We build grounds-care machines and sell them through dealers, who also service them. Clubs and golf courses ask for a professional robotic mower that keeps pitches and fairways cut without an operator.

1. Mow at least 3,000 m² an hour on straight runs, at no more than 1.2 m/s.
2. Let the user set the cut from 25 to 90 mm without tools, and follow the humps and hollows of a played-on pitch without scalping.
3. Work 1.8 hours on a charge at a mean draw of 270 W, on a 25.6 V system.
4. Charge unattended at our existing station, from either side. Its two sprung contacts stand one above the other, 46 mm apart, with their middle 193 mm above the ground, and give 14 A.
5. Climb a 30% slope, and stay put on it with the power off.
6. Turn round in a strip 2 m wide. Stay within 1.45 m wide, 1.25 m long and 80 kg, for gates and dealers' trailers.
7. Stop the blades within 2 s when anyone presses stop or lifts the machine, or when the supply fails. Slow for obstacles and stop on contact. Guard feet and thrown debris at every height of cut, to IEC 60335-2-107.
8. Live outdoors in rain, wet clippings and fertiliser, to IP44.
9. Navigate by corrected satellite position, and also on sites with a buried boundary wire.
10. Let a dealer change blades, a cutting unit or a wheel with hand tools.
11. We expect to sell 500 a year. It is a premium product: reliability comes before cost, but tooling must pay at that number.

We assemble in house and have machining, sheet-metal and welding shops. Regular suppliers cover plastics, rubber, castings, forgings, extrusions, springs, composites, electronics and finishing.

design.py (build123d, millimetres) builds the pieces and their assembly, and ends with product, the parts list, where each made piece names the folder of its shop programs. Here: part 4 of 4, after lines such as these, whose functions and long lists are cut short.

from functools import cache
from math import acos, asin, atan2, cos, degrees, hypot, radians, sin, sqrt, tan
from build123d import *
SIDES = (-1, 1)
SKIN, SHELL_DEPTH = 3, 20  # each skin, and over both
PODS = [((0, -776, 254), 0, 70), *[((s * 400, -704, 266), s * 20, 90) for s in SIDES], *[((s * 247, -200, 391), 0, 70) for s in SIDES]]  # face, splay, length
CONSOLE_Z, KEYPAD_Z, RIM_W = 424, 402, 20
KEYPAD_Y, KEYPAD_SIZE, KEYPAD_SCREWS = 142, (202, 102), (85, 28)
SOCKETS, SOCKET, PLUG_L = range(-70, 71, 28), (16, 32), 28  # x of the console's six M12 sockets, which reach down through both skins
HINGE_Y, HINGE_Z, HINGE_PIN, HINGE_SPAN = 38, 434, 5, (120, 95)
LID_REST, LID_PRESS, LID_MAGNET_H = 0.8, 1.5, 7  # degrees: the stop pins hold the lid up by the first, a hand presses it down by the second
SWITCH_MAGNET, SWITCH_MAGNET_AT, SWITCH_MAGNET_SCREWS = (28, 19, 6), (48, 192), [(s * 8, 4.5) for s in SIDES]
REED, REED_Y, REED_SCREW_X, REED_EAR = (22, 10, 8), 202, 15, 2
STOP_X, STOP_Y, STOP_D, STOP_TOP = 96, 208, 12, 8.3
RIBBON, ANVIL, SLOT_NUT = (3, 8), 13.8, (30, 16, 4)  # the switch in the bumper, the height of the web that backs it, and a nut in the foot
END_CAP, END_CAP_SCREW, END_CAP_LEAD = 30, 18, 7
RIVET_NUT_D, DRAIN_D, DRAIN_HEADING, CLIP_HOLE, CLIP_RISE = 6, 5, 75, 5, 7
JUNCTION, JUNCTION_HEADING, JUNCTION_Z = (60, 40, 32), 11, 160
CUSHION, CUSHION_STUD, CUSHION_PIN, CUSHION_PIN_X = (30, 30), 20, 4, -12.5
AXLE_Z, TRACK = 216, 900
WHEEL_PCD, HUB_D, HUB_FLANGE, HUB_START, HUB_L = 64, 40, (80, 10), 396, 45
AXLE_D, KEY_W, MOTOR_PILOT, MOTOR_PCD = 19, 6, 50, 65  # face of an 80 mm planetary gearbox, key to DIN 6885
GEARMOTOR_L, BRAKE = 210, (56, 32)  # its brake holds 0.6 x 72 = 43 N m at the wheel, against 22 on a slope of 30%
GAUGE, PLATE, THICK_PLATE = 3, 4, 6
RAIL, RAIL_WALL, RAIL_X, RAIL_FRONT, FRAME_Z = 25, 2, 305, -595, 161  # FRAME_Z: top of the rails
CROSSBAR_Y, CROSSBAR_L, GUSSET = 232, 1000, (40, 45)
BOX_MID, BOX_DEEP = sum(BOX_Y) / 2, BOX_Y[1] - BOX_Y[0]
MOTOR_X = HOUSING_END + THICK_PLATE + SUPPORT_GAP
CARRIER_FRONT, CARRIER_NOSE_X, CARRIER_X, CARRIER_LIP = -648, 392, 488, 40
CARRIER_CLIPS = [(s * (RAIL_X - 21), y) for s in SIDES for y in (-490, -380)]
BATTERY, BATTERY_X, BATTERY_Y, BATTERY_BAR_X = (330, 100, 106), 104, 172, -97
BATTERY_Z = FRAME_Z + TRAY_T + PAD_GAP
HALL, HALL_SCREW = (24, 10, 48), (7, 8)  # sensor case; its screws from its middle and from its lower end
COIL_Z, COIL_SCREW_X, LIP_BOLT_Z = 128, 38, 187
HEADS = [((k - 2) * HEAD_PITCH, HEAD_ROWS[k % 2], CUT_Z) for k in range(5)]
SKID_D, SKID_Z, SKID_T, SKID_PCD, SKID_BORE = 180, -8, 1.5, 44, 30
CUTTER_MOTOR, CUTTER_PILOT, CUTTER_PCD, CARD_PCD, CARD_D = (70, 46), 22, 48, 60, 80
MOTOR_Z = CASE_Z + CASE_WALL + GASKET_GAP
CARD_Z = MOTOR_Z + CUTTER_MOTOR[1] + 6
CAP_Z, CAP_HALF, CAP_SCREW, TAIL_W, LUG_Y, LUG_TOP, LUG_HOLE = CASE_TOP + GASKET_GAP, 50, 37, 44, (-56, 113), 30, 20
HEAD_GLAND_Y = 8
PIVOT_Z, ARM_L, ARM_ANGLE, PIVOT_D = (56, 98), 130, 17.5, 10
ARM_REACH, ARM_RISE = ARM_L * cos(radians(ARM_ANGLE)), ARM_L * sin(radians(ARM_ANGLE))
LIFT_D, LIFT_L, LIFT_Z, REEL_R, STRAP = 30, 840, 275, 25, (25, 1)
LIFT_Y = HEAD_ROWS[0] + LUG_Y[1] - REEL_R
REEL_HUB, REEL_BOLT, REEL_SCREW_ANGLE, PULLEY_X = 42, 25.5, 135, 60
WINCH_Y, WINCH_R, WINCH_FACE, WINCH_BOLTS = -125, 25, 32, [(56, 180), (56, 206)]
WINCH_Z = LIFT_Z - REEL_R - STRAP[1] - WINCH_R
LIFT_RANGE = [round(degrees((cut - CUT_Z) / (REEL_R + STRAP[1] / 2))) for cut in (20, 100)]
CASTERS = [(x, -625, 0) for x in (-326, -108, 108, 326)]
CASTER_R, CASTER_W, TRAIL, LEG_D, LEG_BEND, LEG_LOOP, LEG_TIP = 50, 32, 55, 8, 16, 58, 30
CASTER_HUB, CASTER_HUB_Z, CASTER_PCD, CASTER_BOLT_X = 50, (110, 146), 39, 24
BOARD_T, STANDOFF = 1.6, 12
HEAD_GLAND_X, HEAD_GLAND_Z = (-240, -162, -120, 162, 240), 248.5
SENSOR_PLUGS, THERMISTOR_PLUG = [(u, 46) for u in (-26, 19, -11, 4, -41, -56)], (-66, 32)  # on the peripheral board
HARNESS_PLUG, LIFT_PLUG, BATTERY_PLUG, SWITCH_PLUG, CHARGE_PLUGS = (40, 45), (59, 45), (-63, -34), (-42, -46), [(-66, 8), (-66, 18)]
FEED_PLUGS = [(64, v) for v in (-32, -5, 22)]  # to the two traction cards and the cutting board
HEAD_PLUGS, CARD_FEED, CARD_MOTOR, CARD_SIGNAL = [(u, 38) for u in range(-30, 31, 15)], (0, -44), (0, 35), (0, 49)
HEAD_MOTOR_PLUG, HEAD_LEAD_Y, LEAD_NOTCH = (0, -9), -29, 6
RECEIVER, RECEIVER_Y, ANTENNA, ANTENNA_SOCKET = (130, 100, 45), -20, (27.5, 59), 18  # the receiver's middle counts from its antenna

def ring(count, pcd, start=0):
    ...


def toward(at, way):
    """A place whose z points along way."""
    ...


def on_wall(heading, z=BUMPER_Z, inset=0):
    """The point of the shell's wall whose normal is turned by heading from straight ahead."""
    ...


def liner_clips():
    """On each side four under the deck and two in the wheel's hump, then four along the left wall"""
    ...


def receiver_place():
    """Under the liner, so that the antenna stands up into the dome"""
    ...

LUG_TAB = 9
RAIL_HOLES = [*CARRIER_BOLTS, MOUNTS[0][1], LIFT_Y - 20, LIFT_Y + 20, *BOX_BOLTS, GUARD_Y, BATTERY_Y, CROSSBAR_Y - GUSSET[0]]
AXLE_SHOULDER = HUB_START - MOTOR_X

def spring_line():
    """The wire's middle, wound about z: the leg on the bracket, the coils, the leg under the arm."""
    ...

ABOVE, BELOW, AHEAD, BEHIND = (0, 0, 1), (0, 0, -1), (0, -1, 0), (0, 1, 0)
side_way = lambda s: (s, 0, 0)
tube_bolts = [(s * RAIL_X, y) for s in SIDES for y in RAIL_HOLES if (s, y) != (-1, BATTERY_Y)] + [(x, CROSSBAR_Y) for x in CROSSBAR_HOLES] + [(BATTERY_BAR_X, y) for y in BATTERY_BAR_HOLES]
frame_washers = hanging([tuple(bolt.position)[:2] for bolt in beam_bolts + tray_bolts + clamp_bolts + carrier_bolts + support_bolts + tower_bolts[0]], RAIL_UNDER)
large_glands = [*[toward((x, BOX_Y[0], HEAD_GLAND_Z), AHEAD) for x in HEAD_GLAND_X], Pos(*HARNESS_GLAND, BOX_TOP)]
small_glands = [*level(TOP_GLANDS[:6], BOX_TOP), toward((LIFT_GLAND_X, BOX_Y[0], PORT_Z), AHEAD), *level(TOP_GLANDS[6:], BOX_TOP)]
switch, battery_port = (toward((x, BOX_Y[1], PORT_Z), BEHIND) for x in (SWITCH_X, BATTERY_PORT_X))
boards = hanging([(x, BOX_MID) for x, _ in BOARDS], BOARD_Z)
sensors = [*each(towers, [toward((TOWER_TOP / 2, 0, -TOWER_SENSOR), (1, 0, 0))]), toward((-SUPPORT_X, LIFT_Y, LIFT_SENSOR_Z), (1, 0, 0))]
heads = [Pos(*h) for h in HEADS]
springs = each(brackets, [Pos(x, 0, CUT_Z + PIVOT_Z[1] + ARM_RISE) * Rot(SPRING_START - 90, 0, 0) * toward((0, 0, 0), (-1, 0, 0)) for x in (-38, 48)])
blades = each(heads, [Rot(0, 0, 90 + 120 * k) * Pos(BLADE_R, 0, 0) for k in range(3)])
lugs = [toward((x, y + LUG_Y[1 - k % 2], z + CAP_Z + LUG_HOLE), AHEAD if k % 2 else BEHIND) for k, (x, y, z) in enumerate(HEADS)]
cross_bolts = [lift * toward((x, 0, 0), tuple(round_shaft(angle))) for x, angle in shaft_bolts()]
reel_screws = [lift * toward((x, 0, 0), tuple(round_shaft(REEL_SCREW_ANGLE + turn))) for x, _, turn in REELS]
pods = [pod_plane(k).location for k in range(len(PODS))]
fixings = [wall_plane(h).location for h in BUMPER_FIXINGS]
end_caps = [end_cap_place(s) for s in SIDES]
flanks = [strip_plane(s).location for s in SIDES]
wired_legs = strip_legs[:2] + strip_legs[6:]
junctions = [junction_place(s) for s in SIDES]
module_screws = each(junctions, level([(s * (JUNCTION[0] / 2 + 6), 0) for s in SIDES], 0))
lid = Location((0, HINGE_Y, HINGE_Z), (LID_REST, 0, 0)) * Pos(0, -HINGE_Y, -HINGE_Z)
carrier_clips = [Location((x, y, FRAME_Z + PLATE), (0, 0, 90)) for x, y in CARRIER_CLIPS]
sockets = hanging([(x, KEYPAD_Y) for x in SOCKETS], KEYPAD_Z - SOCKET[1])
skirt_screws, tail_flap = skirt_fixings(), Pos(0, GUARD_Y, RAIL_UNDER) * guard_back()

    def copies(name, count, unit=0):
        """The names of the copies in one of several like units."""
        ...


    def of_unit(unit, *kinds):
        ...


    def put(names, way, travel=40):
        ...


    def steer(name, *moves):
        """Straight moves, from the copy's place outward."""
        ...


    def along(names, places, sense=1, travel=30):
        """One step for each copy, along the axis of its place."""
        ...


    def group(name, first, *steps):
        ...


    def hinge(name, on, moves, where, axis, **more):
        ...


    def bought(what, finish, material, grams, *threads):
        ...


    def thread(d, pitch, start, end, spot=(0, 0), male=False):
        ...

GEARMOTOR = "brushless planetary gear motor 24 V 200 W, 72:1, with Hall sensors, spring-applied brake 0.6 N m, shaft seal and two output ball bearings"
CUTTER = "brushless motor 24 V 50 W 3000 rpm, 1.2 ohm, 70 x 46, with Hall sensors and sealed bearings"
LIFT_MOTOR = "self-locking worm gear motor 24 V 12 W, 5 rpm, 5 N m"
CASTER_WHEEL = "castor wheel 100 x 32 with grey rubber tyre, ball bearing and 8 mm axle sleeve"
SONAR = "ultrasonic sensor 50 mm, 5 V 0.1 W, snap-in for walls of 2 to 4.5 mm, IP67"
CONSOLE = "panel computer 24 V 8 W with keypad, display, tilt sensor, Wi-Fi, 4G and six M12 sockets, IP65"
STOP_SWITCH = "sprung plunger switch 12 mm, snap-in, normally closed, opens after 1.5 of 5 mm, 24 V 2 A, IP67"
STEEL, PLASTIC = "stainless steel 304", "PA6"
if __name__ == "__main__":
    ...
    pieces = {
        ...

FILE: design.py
        "Crush sleeve": bought("slotted spring pin 10 x 23, wall 1.5, as compression limiter for M6", "stainless steel", STEEL, 7),
        **{n: bought("washer ISO 7093 M6", "stainless steel", STEEL, 2.8) for n in ("Frame washer", "Shaft washer")},
        "Shell washer": bought("washer ISO 7093 M8", "stainless steel", STEEL, 6),
        "Hub washer": bought("shaft end washer 6.4 x 30 x 3", "stainless steel", STEEL, 16),
        **{n: bought("washer ISO 7093 M5", "stainless steel", STEEL, 1.5) for n in ("Stem washer", "Bearing washer", "Flap washer")},
        **{n: bought("washer ISO 7093 M4", "stainless steel", STEEL, 1) for n in ("Lug washer", "Skirt washer")},
        "Support spacer": bought("thick washer DIN 7349 M5", "stainless steel", STEEL, 2.5),
        "Cover spacer": bought("spacer sleeve 6.4 x 12 x 4", "stainless steel", STEEL, 2.5),
        "Bearing spacer": bought("spacer sleeve 12.2 x 15 x 18", "stainless steel", STEEL, 8),
        "Leg pin": bought("spring pin ISO 8752 3 x 16", "stainless steel", STEEL, 0.6),
        "Disc pin": bought("spring pin ISO 8752 3 x 12", "stainless steel", STEEL, 0.5),
        "Strip sleeve": bought("spacer sleeve 5.3 x 12 x 5", "stainless steel", STEEL, 3.5),
        "Ring lug": bought("tinned right-angle ring terminal M5 for 2.5 mm2", "nickel", "copper", 1),
        "Lid magnet": bought("pot magnet 20 x 7 with counterbore for M4", "nickel", "mild steel S235", 14),
        "Cushion": bought("waisted rubber buffer 30 x 30, M8 female and M8 x 20 stud, with a locating pin in each end plate", "black rubber", "rubber NR", 48, thread(8, 1.25, 0, 12), thread(8, 1.25, CUSHION[1], CUSHION[1] + CUSHION_STUD, male=True)),
        "Head strap": bought("nylon webbing 25 x 1, 190 long", "#14604a fabric", "fabric", 4),
        "Winch strap": bought("nylon webbing 25 x 1, 365 long", "#14604a fabric", "fabric", 7),
        "Gearmotor": bought(GEARMOTOR, "black paint", "steel C45", 3500, *[thread(5, 0.8, 0, -12, p) for p in ring(4, MOTOR_PCD)]),
        "Gearmotor shaft": bought(GEARMOTOR, "steel", "steel C45", 300, thread(6, 1, AXLE_SHOULDER + HUB_L - 1, AXLE_SHOULDER + HUB_L - 19)),
        "Cutter motor": bought(CUTTER, "black paint", "aluminium 6061-T6", 620, *[thread(4, 0.7, 0, 8, p) for p in ring(4, CUTTER_PCD, 45)], *[thread(3, 0.5, CARD_Z - MOTOR_Z, CARD_Z - MOTOR_Z - 8, p) for p in ring(3, CARD_PCD, 90)]),
        "Cutter shaft": bought(CUTTER, "stainless steel", STEEL, 30),
        "Lift motor": bought(LIFT_MOTOR, "zinc steel", "zinc", 480, *[thread(4, 0.7, 0, -10, p) for p in ring(3, 46)]),
        "Lift motor shaft": bought(LIFT_MOTOR, "stainless steel", STEEL, 20),
        "Caster sleeve": bought(CASTER_WHEEL, "stainless steel", STEEL, 18),
        "Caster wheel": bought(CASTER_WHEEL, "black plastic", "PP", 80),
        "Caster tyre": bought(CASTER_WHEEL, "#9a9f9c plastic", "TPE", 85),
        "Sonar": bought(SONAR, "#1c1d1f plastic", PLASTIC, 35),
        "Transducer": bought(SONAR, "aluminium", "aluminium 6061-T6", 2),
        "Sonar module": bought("potted sonar and bumper interface board 5 V 0.5 W", "white plastic", PLASTIC, 80),
        "Bumper": bought("safety edge profile, EPDM, D 30 x 20 with T-slot and switch chamber, 2.1 m", "black rubber", "rubber EPDM", 800),
        "Contact strip": bought("ribbon switch 8 x 3 for safety edges, 24 V, 2.1 m, with 8k2 end resistor", "black rubber", "rubber EPDM", 70),
        "Console": bought(CONSOLE, "#33363a plastic", "PC", 380, *[thread(4, 0.7, 0, 9, (s * KEYPAD_SCREWS[0], t * KEYPAD_SCREWS[1])) for s in SIDES for t in SIDES],
                          *[thread(12, 1, -SOCKET[1], 8 - SOCKET[1], (x, 0)) for x in SOCKETS]),
        "Display": bought(CONSOLE, "#6f8fe0 plastic", "PC", 12),
        "Stop switch": bought(STOP_SWITCH, "stainless steel", STEEL, 15),
        "Stop pin": bought(STOP_SWITCH, "stainless steel", "stainless steel 430", 4),
        "Reed switch": bought("potted reed switch with flange, normally open, 30 V 0.5 A, closed within 18 mm of its magnet", "black plastic", PLASTIC, 4),
        "Switch magnet": bought("cased actuator magnet 28 x 19 x 6 with flange", "black plastic", PLASTIC, 7),
        "Hall sensor": bought("two-axis Hall position sensor 5 V 0.05 W, potted", "black plastic", PLASTIC, 18),
        "Wire sensor": bought("potted boundary-wire sensor 5 V 0.1 W", "white plastic", PLASTIC, 130),
        "RTK receiver": bought("RTK GNSS receiver 24 V 3 W with helical antenna, IP67", "white plastic", "ASA", 520),
        "Battery": bought("sealed LiFePO4 battery 25.6 V 19.2 Ah with protection board, thermistor, socket and 50 A fuse, IP67", "black plastic", "ABS", 5500),
        "Main switch": bought("toggle switch 32 V 50 A with sealing cap", "black plastic", PLASTIC, 45, thread(12, 1, 0, 12, male=True)),
    }

    X, Z = (1, 0, 0), (0, 0, 1)
    bodies = {"frame": ["Axle beam-1"], "lid": of_unit(0, "Stop lid", "Hinge leaf", ("Rivet nut", 4), ("Leaf screw", 2), ("Lid magnet", 2), ("Magnet screw", 2), ("Switch magnet", 2), ("Switch magnet screw", 4))}
    bodies["height shaft"] = of_unit(0, "Height shaft", "Angle magnet", ("Reel", 6), ("Reel screw", 6), ("Stop collar", 2), ("Cross bolt", 8), ("Cross nut", 8))
    bodies["winch"] = of_unit(0, "Lift motor shaft", "Winch drum", "Drum set screw", "Drum screw")
    winch_ratio = -(REEL_R + STRAP[1] / 2) / (WINCH_R + STRAP[1] / 2)
    float_ratio = 0.212  # degrees of arm to one of the height shaft; the true figure falls to 0.2 as the heads rise, so they end at 100, not 104
    joints = [
        hinge("lid", "frame", "lid", (0, HINGE_Y, HINGE_Z), X, range=[-LID_PRESS, 102 - LID_REST], holds_by="hand"),  # shut, its magnets hold it on the sprung pins; open, it leans past upright
        hinge("cut height", "frame", "height shaft", (0, LIFT_Y, LIFT_Z), X, range=LIFT_RANGE),
        hinge("winch", "frame", "winch", (WINCH_FACE, WINCH_Y, WINCH_Z), X),
    ]
    couples = [{"follows": "winch", "drive": "cut height", "ratio": winch_ratio, "cable": True}]  # a strap wound on both drums, with which the winch turns the shaft
    drives = [{"joint": "cut height", "by": ["Lift motor-1", "Lift motor shaft-1"], "rated": 4.6, "peak": 7, "speed": 30, "brake": True}]  # the worm is its brake
    slings, loops, followers, arm_springs = [["Winch strap-1", "height shaft", "winch"]], [], [], []
    joins = [["Axle beam-1", "Beam floor-1", "weld"], ["Hinge pin-1", "Shell-1", "press"], ["Hinge clip-1", "Hinge pin-1", "snap"], ["Angle magnet-1", "Height shaft-1", "glue"], ["Contact strip-1", "Bumper-1", "glue"]]  # welds: TIG
    # Clinch nuts and standoffs hold by the sheet that flows into a groove of their shanks, not by interference
    joins += [[c, f"Seal plate-{k // 4 + 1}", "press"] for k, c in enumerate(copies("Seal plate nut", 8))] + [[c, f"Head bracket-{k // 3 + 1}", "press"] for k, c in enumerate(copies("Bracket nut", 15))]
    joins += [[c, "Beam floor-1", "press"] for c in copies("Floor nut", 10)] + [[c, "Axle beam-1", "press"] for c in of_unit(0, ("Beam nut", 6), ("Standoff", 16))]
    joins += [[c, "Shell-1", "snap"] for c in copies("Sonar", 5)] + [[c, "Console bezel-1", "snap"] for c in copies("Stop switch", 2)]
    joins += [[c, "Stop lid-1" if k < 4 else "Shell-1", "crimp"] for k, c in enumerate(copies("Rivet nut", 24))]
    sleeves, in_rails = copies("Crush sleeve", len(tube_bolts)), 2 * len(RAIL_HOLES) - 1
    tubes = {-RAIL_X: "Side rail-1", RAIL_X: "Side rail-2", BATTERY_BAR_X: "Battery bar-1"}
    joins += [[c, "Crossbar-1" if y == CROSSBAR_Y else tubes[x], "press"] for c, (x, y) in zip(sleeves, tube_bolts)]
    clips = copies("Liner clip", len(liner_clips()))
    joins += [[c, "Shell-1", "snap"] for c in clips] + [[c, "Carrier-1", "snap"] for c in copies("Carrier clip", 4)]
    joins += [["Display-1", "Console-1", "glue"], ["Cover gasket-1", "Box cover-1", "glue"], *[[c, "Battery tray-1" if k < 4 else "Battery clamp-1", "glue"] for k, c in enumerate(copies("Battery pad", 6))]]
    welding, drive_steps, wheel_steps, head_steps, caster_steps, tower_steps = [], [], [], [], [], []

    for k, (s, name) in enumerate(zip(SIDES, ("right wheel", "left wheel"))):
        n, out = k + 1, side_way(s)
        bodies[name] = of_unit(k, "Gearmotor shaft", "Wheel hub", "Hub washer", "Hub bolt", "Wheel", "Tyre", "Wheel flange", ("Wheel screw", 6))
        bodies[f"stop pin {n}"] = [f"Stop pin-{n}"]
        joints.append(hinge(name, "frame", name, (s * MOTOR_X, 0, AXLE_Z), X))
        joints.append({"name": f"stop pin {n}", "type": "slide", "on": "frame", "moves": f"stop pin {n}", "at": [s * STOP_X, STOP_Y, CONSOLE_Z], "axis": Z, "range": [-3, 0]})
        followers.append({"joint": f"stop pin {n}", "between": [f"Stop pin-{n}", f"Lid magnet-{n}"], "toward": 1})  # by the spring inside the switch
        drives.append({"joint": name, "by": [f"Gearmotor-{n}", f"Gearmotor shaft-{n}"], "rated": 32, "peak": 45, "speed": 265, "brake": True})
        joins += [[f"Beam end-{n}", "Axle beam-1", "weld"], [f"Beam end-{n}", "Beam floor-1", "weld"], [f"Motor housing-{n}", f"Beam end-{n}", "weld"], [f"Seal plate-{n}", f"Motor housing-{n}", "weld"]]
        joins += [[f"Tyre-{n}", f"Wheel-{n}", "press"], [f"Support gasket-{n}", f"Motor support-{n}", "glue"]]
        joins.append([f"Lift bush-{n}", f"Lift support-{n}", "press"])  # a push fit only: the stop collar traps its flange
        welding += [put(f"Beam end-{n}", out), put(f"Motor housing-{n}", out), group(f"seal plate {n}", f"Seal plate-{n}", put(copies("Seal plate nut", 4, k), side_way(-s))), put(f"@seal plate {n}", out)]
        drive_steps += [
            group(f"drive {n}", of_unit(k, "Gearmotor", "Gearmotor shaft"), put(f"Motor support-{n}", out, 80), put(copies("Gearmotor screw", 4, k), out), put(f"Support gasket-{n}", side_way(-s), 240)),
            put(copies("Support spacer", 4, k), out), put(f"@drive {n}", out, 240), put(copies("Support screw", 4, k), out),
        ]
        wheel_steps += [
            put(f"Wheel hub-{n}", out, 60), put(f"Hub washer-{n}", out), put(f"Hub bolt-{n}", out),
            group(name, f"Wheel-{n}", put(f"Tyre-{n}", out, 110)), put(f"@{name}", out, 120), put(f"Wheel flange-{n}", out, 80), put(copies("Wheel screw", 6, k), out, 90),
        ]

    for k, (x, y, _) in enumerate(CASTERS):
        n = k + 1
        bodies[f"caster {n}"] = of_unit(k, "Caster stem", ("Swivel inner ring", 2), "Bearing spacer", "Stem washer", "Stem screw", "Caster leg", ("Leg pin", 2), "Caster sleeve", "Caster thin nut", "Caster nut")
        bodies[f"caster wheel {n}"] = of_unit(k, "Caster wheel", "Caster tyre")
        joints += [hinge(f"swivel {n}", "frame", f"caster {n}", (x, y, CASTER_HUB_Z[0]), Z), hinge(f"caster wheel {n}", f"caster {n}", f"caster wheel {n}", (x, y + TRAIL, CASTER_R), X)]
        lower, upper = zip(copies("Swivel inner ring", 2, k), copies("Swivel outer ring", 2, k))
        joins += [[pair[1], f"Caster hub-{n}", "press"] for pair in (lower, upper)] + [[c, f"Caster stem-{n}", "press"] for c in copies("Leg pin", 2, k)]
        caster_steps += [
            group(f"caster {n}", f"Caster hub-{n}", put(list(lower), BELOW), put(f"Bearing spacer-{n}", ABOVE), put(list(upper), ABOVE), put(f"Caster stem-{n}", BELOW, 50), put(f"Stem washer-{n}", ABOVE), put(f"Stem screw-{n}", ABOVE),
                  put(f"Caster bracket-{n}", ABOVE), put(copies("Caster hub screw", 3, k), ABOVE), put(f"Caster leg-{n}", BELOW), put(copies("Leg pin", 2, k), X),
                  put(f"Caster thin nut-{n}", X, 70), put(of_unit(k, "Caster sleeve", "Caster wheel", "Caster tyre"), X, 70), put(f"Caster nut-{n}", X)),
            put(f"@caster {n}", AHEAD, 160),
        ]

    for k, (x, y, z) in enumerate(HEADS):
        n, head, spindle = k + 1, f"head {k + 1}", f"spindle {k + 1}"
        lower, upper = copies("Arm", 2, k)
        caps, collars, screws, end_washers, ends = (copies(kind, 4, k) for kind in ("Pivot cap", "Pivot collar", "Pivot screw", "Shaft washer", "Shaft screw"))
        guard = {0: ["Right deflector-1"], 4: ["Left deflector-1"]}.get(k, [])
        cap_screws = copies("Deflector screw", 4, k // 4) if guard else copies("Cap screw", 4, k - 1)
        bodies[f"lower arm {n}"], bodies[f"upper arm {n}"] = [lower, *caps[::2]], [upper, *caps[1::2]]
        bodies[head] = of_unit(k, "Motor case", "Motor gasket", "Cutter motor", "Hub guard", ("Motor screw", 4), "Head card", ("Card screw", 3), "Case gasket", "Case cap",
                               "Head gland", "Head gland nut", "Lug washer", "Lug screw", "Lug nut") + collars + screws + guard + cap_screws
        bodies[spindle] = of_unit(k, "Cutter shaft", "Cutter hub", "Retention screw", "Disc pin", "Blade disc", "Disc nut", ("Blade bush", 3), ("Blade screw", 3), ("Blade nut", 3), "Disc inner ring", "Bearing washer", "Bearing screw")
        bodies[f"free disc {n}"] = of_unit(k, "Free disc", "Disc outer ring", "Bearing cup", "Dome", ("Dome screw", 3))
        low, high = ((x, y - ARM_REACH, z + p + ARM_RISE) for p in PIVOT_Z)
        joints += [
            hinge(f"float {n}", "frame", f"lower arm {n}", low, X),
            hinge(f"upper arm {n}", "frame", f"upper arm {n}", high, X),
            hinge(f"head pivot {n}", f"lower arm {n}", head, (x, y, z + PIVOT_Z[0]), X, range=[-float_ratio * v for v in LIFT_RANGE[::-1]]),
            hinge(spindle, head, spindle, (x, y, z + MOTOR_Z), Z),
            hinge(f"free disc {n}", spindle, f"free disc {n}", (x, y, z + SKID_Z), Z),
        ]
        for b in range(3 * k, 3 * k + 3):
            bodies[f"blade {b + 1}"] = [f"Blade-{b + 1}"]
            joints.append(hinge(f"blade {b + 1}", spindle, f"blade {b + 1}", blades[b].position, Z))
        loops.append({"between": [f"upper arm {n}", head], "at": [x, y, z + PIVOT_Z[1]], "axis": X})
        couples.append({"follows": f"head pivot {n}", "drive": "cut height", "ratio": -float_ratio, "cable": True})  # the strap winds on its reel and only pulls: on a bump the head rises by itself
        slings.append([f"Head strap-{n}", "height shaft", head])
        drives.append({"joint": spindle, "by": [f"Cutter motor-{n}", f"Cutter shaft-{n}"], "rated": 0.16, "peak": 0.27, "speed": 18000, "brake": False})  # no holding brake: a relay on the head card shorts the windings
        joins += [[cap, arm, "press"] for cap, arm in zip(caps, [lower, upper] * 2)] + [[f"Disc pin-{n}", f"Cutter hub-{n}", "press"], [f"Disc outer ring-{n}", f"Bearing cup-{n}", "press"]]
        for name, place in zip(copies("Arm spring", 2, k), springs[2 * k:]):
            arm_springs.append({"copy": name, "from": ["frame", list((place * spring_line()[0]) @ 0)], "to": [f"upper arm {n}", list((place * spring_line()[-1]) @ 1)]})
        both_sides = lambda names: [put(names[:2], side_way(-1)), put(names[2:], X)]
        head_steps += [
            group(f"discs {n}", f"Cutter hub-{n}", put(f"Disc pin-{n}", BELOW), put(f"Blade disc-{n}", BELOW), put(f"Disc nut-{n}", BELOW),
                  *[put(copies(kind, 3, k), BELOW) for kind in ("Blade bush", "Blade", "Blade screw")], put(copies("Blade nut", 3, k), ABOVE),
                  put(f"Bearing cup-{n}", BELOW), put(of_unit(k, "Disc inner ring", "Disc outer ring"), BELOW),
                  *[put(f"{kind}-{n}", BELOW) for kind in ("Bearing washer", "Bearing screw", "Free disc", "Dome")], put(copies("Dome screw", 3, k), BELOW)),
            group(f"cap {n}", f"Case cap-{n}", put(f"Head gland-{n}", ABOVE), put(f"Head gland nut-{n}", BELOW)),
            group(f"bracket {n}", f"Head bracket-{n}", put(copies("Bracket nut", 3, k), BEHIND), put(f"Bracket stay-{n}", AHEAD), put(f"Bracket bolt-{3 * n}", AHEAD)),
            group(head, f"Motor case-{n}", put(f"Motor gasket-{n}", ABOVE, 100), put(of_unit(k, "Cutter motor", "Cutter shaft"), ABOVE, 120), put(f"Hub guard-{n}", BELOW), put(copies("Motor screw", 4, k), BELOW),
                  put(f"Head card-{n}", ABOVE), put(copies("Card screw", 3, k), ABOVE), put(f"Case gasket-{n}", ABOVE), put(f"@cap {n}", ABOVE),
                  put([lower, upper], AHEAD, 90), *both_sides(collars), *both_sides(screws), *both_sides(caps),
                  put(copies("Arm spring", 2, k), (0, -0.707, -0.707), 12), put(f"@bracket {n}", AHEAD), put(copies("Arm shaft", 2, k), X, 160), *both_sides(end_washers), *both_sides(ends),
                  *[put(name, ABOVE, 130) for name in guard], put(cap_screws, ABOVE), put(f"@discs {n}", BELOW), put(f"Retention screw-{n}", BEHIND)),
        ]
    for k in (1, 3, 0, 2, 4):
        head_steps += [steer(f"@head {k + 1}", (0, 2, 0), (0, 0, -220)), put(copies("Bracket bolt", 3, k)[:2], AHEAD, 20), put(f"Stay bolt-{k + 1}", ABOVE), put(f"Stay nut-{k + 1}", BELOW, 15)]

    for k, name in enumerate(copies("Front tower", 2) + copies("Rear tower", 2)):
        n = k + 1
        joins.append([f"Flag magnet-{n}", f"Magnet flag-{n}", "glue"])
        tower_steps += [
            group(f"mount {n}", name, put(f"Mount stop-{n}", ABOVE), put(f"Cushion-{n}", ABOVE, 60), put(f"Cushion bolt-{n}", BELOW, 100)), put(f"@mount {n}", ABOVE, 100),
            group(f"flag {n}", f"Magnet flag-{n}", put(f"Flag magnet-{n}", BELOW)),
        ]

    def through_mouth(name, gland):
        off = Plane(gland).z_dir * -12
        return steer(name, off, (0, 0, 205 - (gland.position + off).Z), (-gland.position.X / 2, BOX_MID - (gland.position + off).Y, 0), (0, 0, -80))

    washers, ports = copies("Frame washer", len(frame_washers)), [*large_glands, *small_glands, battery_port]
    from_end = lambda name, s: put(name, side_way(s), 480)
    order = [
        group("beam floor", "Beam floor-1", put(copies("Floor nut", 10), ABOVE)),
        {"put": ["Axle beam-1"]},
        put(copies("Beam nut", 4), BELOW, 120), put(copies("Beam nut", 2, 2), BEHIND), put(copies("Standoff", 16), ABOVE),
        put("@beam floor", BELOW), *welding,
        *along(of_unit(0, ("Large gland", 5), "Harness connector", ("Small gland", 7), ("Charging connector", 2), "Battery connector"), ports),
        *[through_mouth(name, gland) for name, gland in zip(copies("Large gland nut", 6) + copies("Small gland nut", 9) + ["Battery connector nut-1"], ports)],
        steer("Main switch-1", (0, -60, 0), (0, 0, -90)), put("Main switch nut-1", BEHIND),
        put(of_unit(0, ("Traction card", 2), "Peripheral board", "Cutting board"), BELOW, 120), put(copies("Board screw", 16), BELOW, 120),
        *drive_steps,
        put("Winch bracket-1", AHEAD), put(copies("Winch bolt", 2), AHEAD), put(["Lift motor-1", "Lift motor shaft-1"], side_way(-1)), put(copies("Lift motor screw", 3), X), put("Winch drum-1", X), put("Drum set screw-1", ABOVE),
        put(copies("Side rail", 2), BELOW), put(sleeves[:in_rails], BELOW), put(washers[:4], BELOW), put(copies("Beam bolt", 4), BELOW, 50),
        put("Crossbar-1", BEHIND), put("Battery bar-1", ABOVE), put(sleeves[in_rails:], BELOW), put(["Gusset-1", "Gusset-2", "Rear guard-1"], BELOW), put(copies("Rear bolt", 9), BELOW, 50), put(copies("Rear nut", 9), ABOVE, 20),
        put("Battery tray-1", ABOVE, 130), put(copies("Battery pad", 4), ABOVE, 130), put("Battery-1", ABOVE, 130), group("clamp", "Battery clamp-1", put(copies("Battery pad", 2, 2), BELOW, 130)), put("@clamp", ABOVE, 130),
        put(copies("Battery bolt", 3), ABOVE, 50), put(washers[4:7], BELOW), put(copies("Battery nut", 3), BELOW),
        *[put(names, Plane(tail_flap).z_dir) for names in ("Tail flap-1", copies("Flap washer", 5), copies("Flap screw", 5))], put(copies("Flap nut", 5), -Plane(tail_flap).z_dir, 20),
        put("Carrier-1", ABOVE), put(copies("Carrier bolt", 6), ABOVE, 50), put(washers[7:13], BELOW), put(copies("Carrier nut", 6), BELOW), put(copies("Carrier clip", 4), ABOVE),
        *head_steps,
        group("right support", "Lift support-1", put("Lift bush-1", X), put("Hall sensor-5", X), put(copies("Sensor screw", 2, 4), X)),
        group("left support", "Lift support-2", put("Lift bush-2", side_way(-1))),
        group("lift", "Height shaft-1", *[from_end(c, -1) for c in ("Reel-3", "Reel-2", "Angle magnet-1", "Stop collar-1", "@right support", "Reel-1")],
              *[from_end(c, 1) for c in ("Reel-6", "Reel-4", "Stop collar-2", "@left support", "Reel-5")],
              *along(copies("Cross bolt", 8), cross_bolts, 1, 60), *along(copies("Cross nut", 8), cross_bolts, -1, 15)),
        put("@lift", ABOVE, 150), put(washers[13:17], BELOW), put(copies("Support bolt", 4), BELOW, 40), *[steer(c, (0, 0, 14), (0, 30 * s, 0), (0, 0, 150)) for c, s in zip(copies("Support nut", 4), SIDES * 2)],
        {"put": copies("Head strap", 5) + ["Winch strap-1"], "in_place": "wound"},
        *along(copies("Reel screw", 6), reel_screws), put("Drum screw-1", BELOW, 20),
        *[steer(c, (0, 0, 30), (-45, 0, 0), (0, 0, 150)) for c in copies("Lug washer", 5) + copies("Lug nut", 5)],
        *[steer(c, Plane(lug).z_dir * -13, (0, 0, 30), (-45, 0, 0), (0, 40, 0), (0, 0, 150)) for c, lug in zip(copies("Lug screw", 5), lugs)],
        *tower_steps,
        put(of_unit(0, ("Tower rail bolt", 2), ("Tower bolt", 2), ("Rear tower bolt", 4)), ABOVE, 50), put(washers[17:], BELOW, 20), put(copies("Tower nut", 4), BELOW, 20),
        *along(copies("Hall sensor", 4), sensors), *along([copies("Sensor screw", 2, k) for k in range(4)], sensors),
        *caster_steps,
        group("coil", "Coil plate-1", put("Wire sensor-1", AHEAD), put(copies("Coil bolt", 2), AHEAD), put(copies("Coil nut", 2), BEHIND)), put("@coil", AHEAD),
        put(copies("Caster bolt", 8) + copies("Lip bolt", 2), AHEAD), put(copies("Lip nut", 10), BEHIND, 20),
        *wheel_steps,
        # The box is wired before it is shut. The sensors' plugs pass their glands; the crimped contacts of the head and lift cables pass bare, and click into their housings.
        group("cover", "Box cover-1", put("Cover gasket-1", ABOVE)), put(copies("Cover spacer", 6), BELOW), put("@cover", BELOW), put(copies("Cover screw", 6), BELOW),
        *[put(f"@flag {n}", ABOVE) for n in range(1, 5)], put(copies("Mount spacer", 4), ABOVE),
        group("bumper", "Bumper-1", {"put": ["Contact strip-1"], "in_place": "threaded"}, {"put": copies("Slot nut", 8), "along": "Bumper-1"}),
        group("lid", "Stop lid-1", *[put(of_unit(0, *kinds), -Plane(lid).z_dir) for kinds in ([("Rivet nut", 4)], ["Hinge leaf", ("Lid magnet", 2), ("Switch magnet", 2)], [("Leaf screw", 2), ("Magnet screw", 2), ("Switch magnet screw", 4)])]),
        group("bezel", "Console bezel-1", put(copies("Reed switch", 2), BELOW), put(copies("Reed screw", 4), BELOW)),
        group("shell", "Shell-1", *along([of_unit(k, "Sonar", "Transducer") for k in range(5)], pods, 1, 60),
              put("@bumper", AHEAD, 700), *along(copies("Bumper screw", 8), fixings, -1),
              *along(copies("Bumper cap", 2), end_caps), *along(copies("End screw", 2), end_caps, 1, 40), *along(copies("End nut", 2), end_caps, -1),
              *along(copies("Charging panel", 2), flanks), *along([copies("Charging strip", 2, k) for k in range(2)], flanks),
              *[step for kind in (("Strip sleeve", 4), ("Strip thin nut", 4), ("Ring lug", 2), ("Strip nut", 4)) for step in along([copies(*kind, k) for k in range(2)], flanks, -1)],
              *along(clips, liner_clips(), 1, 15), *along(copies("Rivet nut", 4, 1), module_screws), *along(copies("Sonar module", 2), junctions), *along([copies("Module screw", 2, k) for k in range(2)], junctions),
              *along([copies("Rivet nut", 3, 4 + k) for k in range(4)], skirt_screws[::3]), *along(copies("Side skirt", 2) + copies("Corner skirt", 2), skirt_screws[::3]),
              *[step for kind in ("Skirt washer", "Skirt screw") for step in along([copies(kind, 3, k) for k in range(4)], skirt_screws[::3])],
              put(["Console-1", "Display-1"], ABOVE), put(copies("Console screw", 4), BELOW), put("@bezel", ABOVE), put(copies("Bezel screw", 2), BELOW, 150),
              *along([copies("Rivet nut", 4, 2), "RTK receiver-1", copies("Receiver screw", 4)], [receiver_place()] * 3, 1, 90), put(copies("Console plug", 6), BELOW),
              *[put(of_unit(k, "Stop switch", "Stop pin"), ABOVE) for k in range(2)],
              put("@lid", ABOVE), steer("Hinge pin-1", (-232, 0, 0), (0, 0, 120)), put("Hinge clip-1", ABOVE)),
        put("@shell", ABOVE, 450), put(copies("Shell washer", 4), ABOVE), put(copies("Shell bolt", 4), ABOVE, 70),
    ]

    def cable(d, finish, *stations):
        """A station is a point on the frame, or [body, point, way]."""
        points = [Vector(s[1] if isinstance(s, list) else s) for s in stations]
        onward = lambda k: ((points[k + 1] - points[k]).normalized() + (points[k] - points[k - 1]).normalized()).normalized()
        through = [s if isinstance(s, list) else ["frame", s, onward(k)] for k, s in enumerate(stations)]
        return {"d": d, "finish": finish, "through": [[body, [round(v, 2) for v in point], [round(v, 3) for v in way]] for body, point, way in through]}

    def straight(place, *heights, on="frame", sense=1):
        """Stations along the axis of a place."""
        way = Plane(place).z_dir * (-1 if heights[-1] < heights[0] else sense)
        return [[on, (place * Pos(0, 0, z)).position, way] for z in heights]

    plug = lambda board, spot: straight(boards[board] * Pos(*spot), 22, BOARD_T)
    unplug = lambda board, spot: straight(boards[board] * Pos(*spot), BOARD_T, 22)
    entry = lambda gland, height=27: straight(gland, height, -9)
    clipped = lambda places, aside=0, up=0: [["frame", (place * Pos(0, aside, CLIP_RISE + up)).position, Plane(place).x_dir] for place in places]
    to_console = lambda k: straight(sockets[k], PLUG_L, -8)
    rail_run = lambda s, z, *ys: [(s * CARRIER_CLIPS[-1][0], y, z) for y in ys]

    def coiled(axis, radius, pitch, turns):
        """A retractile cord, wound about the z of the plane axis from its x."""
        quarters = [axis.location * Rot(0, 0, 90 * k) * Pos(radius, 0, pitch * k / 4) for k in range(round(4 * turns) + 1)]
        return [["frame", place.position, Plane(place).y_dir] for place in quarters]

    def from_above(gland, spot, z=205, height=27):
        """Down through a gland or connector in the box's top, and under the boards to a plug of the peripheral board."""
        start, end = gland.position, (boards[2] * Pos(*spot)).position
        way = Vector(end.X - start.X, end.Y - start.Y).normalized()
        return [*entry(gland, height), *[["frame", Vector(p.X, p.Y, z) + way * reach, way] for p, reach in ((start, 48), (end, -32))], *plug(2, spot)]

    # Rails: 25.6 V, 50 A from the battery and its fuse, on 2 x 6 mm2 with a pair for the thermistor, to the peripheral board and its main switch; all peaks together are 46 A.
    #   Charging, 14 A: from the strips of either flank, on 2 x 2.5 mm2, through a 20 A fuse, a current sensor and a relay that the controller closes in the station and opens when the current ends.
    #   Standing rail, 25.6 V, 3 A fuse: through a diode from the main switch or from the strips, so that a flat mower wakes in its station. 5 V, 1 A: converter on the peripheral board.
    #   Drive rail, 25.6 V, 50 A: behind two relays in series. Release line, 25.6 V, 0.5 A: from the standing rail, through a contact of each stop channel.
    # Stop: two channels, each a stop switch and a reed switch in series with a self-holding relay. Pressing or lifting the lid drops drive rail and release line, and so does the controller
    #   on a lift, tilt or bumper signal or a silent bus. They come back only on a start from the keypad, with the lid shut.
    # Wheel gearmotors: a traction card each, limited to 13 A, 15 A fuse, 23 A contacts; 8 mm cable to the card, 6 mm to the windings, 4 mm to the Hall sensors and the brake, which the release line lifts.
    # Cutter motors and their Hall sensors: the card in each head, limited to 3.6 A, 5 A fuse on the cutting board, whose feed has a 20 A fuse and 23 A contacts;
    #   green 8 mm cable with supply, RS-485 and the release line, without which the card's relay shorts the windings.
    # Lift motor: bridge on the peripheral board, 2 A fuse; 5 mm cable. Mount, angle and wire sensors: inputs of the peripheral board; 4 mm cables.
    # Console: 9 mm harness with supply, RS-485, both stop channels and the bumper's line. Stop and reed switches are wired to the console; RTK receiver, upper sonars and both sonar modules plug into it,
    #   nose sonars and the bumper's ribbon switch into the modules.
    # Harness and charging cables are coiled cords that give 600 mm: they are plugged into the top of the box while the shell hangs clear above the wheels.
    BLACK, GREY, GREEN, WEBBING = "black rubber", "grey plastic", "#2f9e4f plastic", pieces["Head strap"]["finish"]

    cables = [
        cable(STRAP[1], WEBBING, *[[body, (PULLEY_X, y, WINCH_Z + WINCH_R + STRAP[1] / 2), BEHIND] for body, y in (("height shaft", LIFT_Y), ("winch", WINCH_Y))]),  # the line of pull in the strap
        cable(10, BLACK, ["frame", (BATTERY_X - BATTERY[0] / 2 - 16, BATTERY_Y + 30, BATTERY_Z + 48), side_way(-1)], *entry(battery_port, 37), (-135, 72, 203), *plug(2, BATTERY_PLUG)),
        cable(2, GREY, *straight(battery_port * Pos(0, 6), 0, -9), (-140, 20, 212), *plug(2, THERMISTOR_PLUG)),
        cable(8, "red plastic", *straight(switch, -GAUGE - 28, sense=-1), ["frame", (-198, 54, 208), X], (-122, 62, 200), *plug(2, SWITCH_PLUG)),
        cable(8, BLACK, *unplug(2, FEED_PLUGS[0]), ["frame", (-20, 50, 190), side_way(-1)], ["frame", (-120, 50, 190), side_way(-1)], *plug(0, CARD_FEED)),
        cable(8, BLACK, *unplug(2, FEED_PLUGS[1]), (90, 49, 185), *plug(1, CARD_FEED)),
        cable(8, BLACK, *unplug(2, FEED_PLUGS[2]), (48, 40, 198), *plug(3, CARD_FEED)),
        cable(5, BLACK, ["frame", (WINCH_FACE - 19, WINCH_Y - 8, WINCH_Z - 60), AHEAD], (-30, -165, 192), *entry(small_glands[6]), (-20, -25, 205), *plug(2, LIFT_PLUG)),
        cable(9, BLACK, *straight(sockets[3], -8, PLUG_L), (42, 118, 298), (100, 72, 290), *coiled(Plane((150, 55, 318), x_dir=BELOW, z_dir=AHEAD), 29, 10, 4.25), ["frame", (174, -19, 349), AHEAD],
              *from_above(large_glands[5], HARNESS_PLUG, 195, 37)),
        cable(4, BLACK, *straight(receiver_place() * toward((SOCKETS[2], RECEIVER_Y - RECEIVER[1] / 2, 34), AHEAD), 0), ["frame", (SOCKETS[2], 120, 320), BEHIND], *to_console(2)),
        cable(4, GREY, ["frame", (0, CARRIER_FRONT - 22, COIL_Z + 19), ABOVE], (-20, -662, 205), (-60, -635, 210), ["frame", (-130, -595, 170), (-0.94, 0.34, 0)], (-255, -550, 170), *clipped(carrier_clips[:2], up=-2), *rail_run(-1, 170, -300, -190), (-280, -120, 250), (-270, -80, 322),
              *from_above(small_glands[5], SENSOR_PLUGS[5])),
        cable(4, GREY, *straight(sensors[4] * toward((0, -HALL_SCREW[1], HALL[1] / 2), AHEAD), 0), ["frame", (-299, LIFT_Y, 169), X], *rail_run(-1, 179, -262, -200), (-235, -125, 275), (-200, -76, 322),
              *from_above(small_glands[4], SENSOR_PLUGS[4])),
        cable(2, BLACK, *straight(end_caps[1] * toward((0, 0, ANVIL + RIBBON[0] / 2), X), 0), *straight(end_caps[1] * Pos(END_CAP_LEAD, 0), 8, -SHELL_DEPTH - 2), on_wall(91, 140, 34),
              *clipped(liner_clips()[12:]), *straight(junctions[1] * toward((-JUNCTION[0] / 2, 12, 16), X), 0)),
        cable(3, BLACK, *straight(pods[0], -21, -34), (-40, -718, 240), (-170, -742, 215), *straight(junctions[0] * toward((-12, JUNCTION[1] / 2, 16), AHEAD), 0)),
    ]
    for k, s in enumerate(SIDES):
        here = lambda *points: [(s * x, y, z) for x, y, z in points]
        deck, arch = liner_clips()[6 * k:6 * k + 4], liner_clips()[6 * k + 4:6 * k + 6]
        lead = lambda sensor: straight(sensor * toward((0, -HALL_SCREW[1], HALL[1] / 2), AHEAD), 0)
        cables += [
            *[cable(d, BLACK, ["frame", (s * (MOTOR_X - GEARMOTOR_L), y, z), side_way(-s)], *plug(k, spot)) for d, y, z, spot in ((6, -10, 214, CARD_MOTOR), (4, -20, 208, CARD_SIGNAL))],
            cable(4, GREY, *lead(sensors[k]), *here((368, -572, 198), (330, -590, 182), (290, -570, 175)), *clipped(carrier_clips[2 * k:2 * k + 2], up=2), *rail_run(s, 174, -300, -195), *here((268, -122, 255), (238, -78, 322)), *from_above(small_glands[k], SENSOR_PLUGS[k])),
            cable(4, GREY, *lead(sensors[k + 2]), *here((262, 29, 285), (225, 40, 305), (194, 72, 324)), *from_above(small_glands[k + 2], SENSOR_PLUGS[k + 2])),
            cable(3, BLACK, *straight(pods[k + 1], -21, -62), *here((345, -628, 245), (270, -705, 218)), *straight(junctions[k] * toward((-12 * s, JUNCTION[1] / 2, 16), AHEAD), 0)),
            cable(5, GREY, *straight(junctions[k], JUNCTION[2]), *here((195, -700, 205), (140, -665, 274)), *clipped(deck[:3]), *here((128, -100, 334)), *clipped(deck[3:], up=-1.8), *here((104, 72, 348), (80, 120, 320)), *to_console(5 * k)),
            cable(3, BLACK, *straight(pods[k + 3], -21, sense=-1), *straight(Pos(PODS[k + 3][0][0], PODS[k + 3][0][1] + 32), 378, 322), *here((225, -150, 302), (150, -90, 333)), *clipped(deck[3:], up=2.5), *here((96, 70, 345), (55, 125, 323)), *to_console(1 + 3 * k)),
            cable(3, "red plastic", ["frame", (s * STOP_X, STOP_Y - 5, KEYPAD_Z + 6), AHEAD], ["frame", (s * (STOP_X - 4), KEYPAD_Y + KEYPAD_SIZE[1] / 2 - 3, KEYPAD_Z + 6), AHEAD]),
            cable(2, "red plastic", *[["frame", (s * SWITCH_MAGNET_AT[0], y, KEYPAD_Z + 9.8), AHEAD] for y in (REED_Y, KEYPAD_Y + KEYPAD_SIZE[1] / 2 - 3)]),
        ]
        fork = Vector(s * 526, 50, 275)  # the cores of the charging cable part here
        cord = coiled(Plane((s * 345, 112, 318), x_dir=AHEAD, z_dir=X), 23, -s * 8, 4.5)
        over_wheel = [*clipped(arch[:1]), *here((512, 60, 420)), *clipped(arch[1:]), ["frame", (s * 388, 82, 395), BELOW], *cord, ["frame", (s * 285, 122, 350), (-s * 0.8, -0.6, 0)], *here((245, 90, 340))]
        cables.append(cable(7, BLACK, ["frame", fork, ABOVE], *over_wheel, *from_above(small_glands[k + 7], CHARGE_PLUGS[k], 200, 37)))
        for t, leg, colour in zip(SIDES, wired_legs[2 * k:], (BLACK, "red plastic")):
            cables.append(cable(3, colour, *straight(leg * Pos(0, LUG_TAB), -SKIN - 8.5, -SHELL_DEPTH - 6), ["frame", fork + (0, 1.6 * t, 0), ABOVE]))
    for k, (x, y, z) in enumerate(HEADS):
        head, gland_x = f"head {k + 1}", HEAD_GLAND_X[k]
        card, socket = heads[k] * Pos(0, 0, CARD_Z + BOARD_T), (boards[3] * Pos(*HEAD_PLUGS[k])).position
        inward = 1 if gland_x < socket.X else -1
        loop = [(x + inward * 45, y + 35, 285)] if k % 2 else [(x + (gland_x - x) * 0.1, y + 20, 270), (x + (gland_x - x) * 0.42 + (0 if x else -50), LIFT_Y, 312), (x + (gland_x - x) * 0.95, -185, 275)]
        cables += [
            cable(STRAP[1], WEBBING, *[[body, (x, LIFT_Y + REEL_R + STRAP[1] / 2, height), BELOW] for body, height in (("height shaft", LIFT_Z), (head, z + CAP_Z + LUG_HOLE + 2))]),
            cable(8, GREEN, *straight(card * Pos(0, HEAD_GLAND_Y), 0, CAP_Z - CARD_Z + 28, on=head), *loop, *entry(large_glands[k]), (gland_x + inward * 26, -38, 228), (socket.X - inward * 34, -28, 203), *plug(3, HEAD_PLUGS[k])),
            cable(3, BLACK, *straight(card * Pos(0, HEAD_LEAD_Y), -6 - BOARD_T, 10, on=head), [head, (card * Pos(0, HEAD_LEAD_Y + 10, 20)).position, BEHIND], *straight(card * Pos(*HEAD_MOTOR_PLUG), 10, 0, on=head)),
        ]

    mowing = lambda turns: {f"spindle {n}": 360 * turns for n in range(1, 6)}
    product = {
        "name": "Five-head robotic turf mower",
        "yearly": 500,
        "pieces": pieces,
        "bodies": bodies,
        "joins": joins,
        "joints": joints,
        "loops": loops,
        "couples": couples,
        "followers": followers,
        "slings": slings,
        "springs": arm_springs,
        "drives": drives,
        "cables": cables,
        "rolls": {"along": AHEAD, "wheels": [["right wheel", "Tyre-1"], ["left wheel", "Tyre-2"], *[[f"caster wheel {n}", f"Caster tyre-{n}"] for n in range(1, 5)]]},
        "order": order,
        "show": [
            {"move": {"lid": 80, "cut height": LIFT_RANGE[1]}, "seconds": 1.2},
            {"move": {"lid": 0, "cut height": 0, **mowing(1)}, "seconds": 1.2},
            {"move": {"roll": 900, **mowing(6)}, "seconds": 2.5, "steady": True},
            {"move": {"roll": 0, **mowing(10)}, "seconds": 2, "steady": True},
        ],
        "spec": {"size": [1278, 1110, 510], "grams": 72800, "volts": 25.6, "watts": 270, "run_hours": 1.8, "ip": 44},  # watts follow from the battery and the running time; the IP number is an estimate
    }
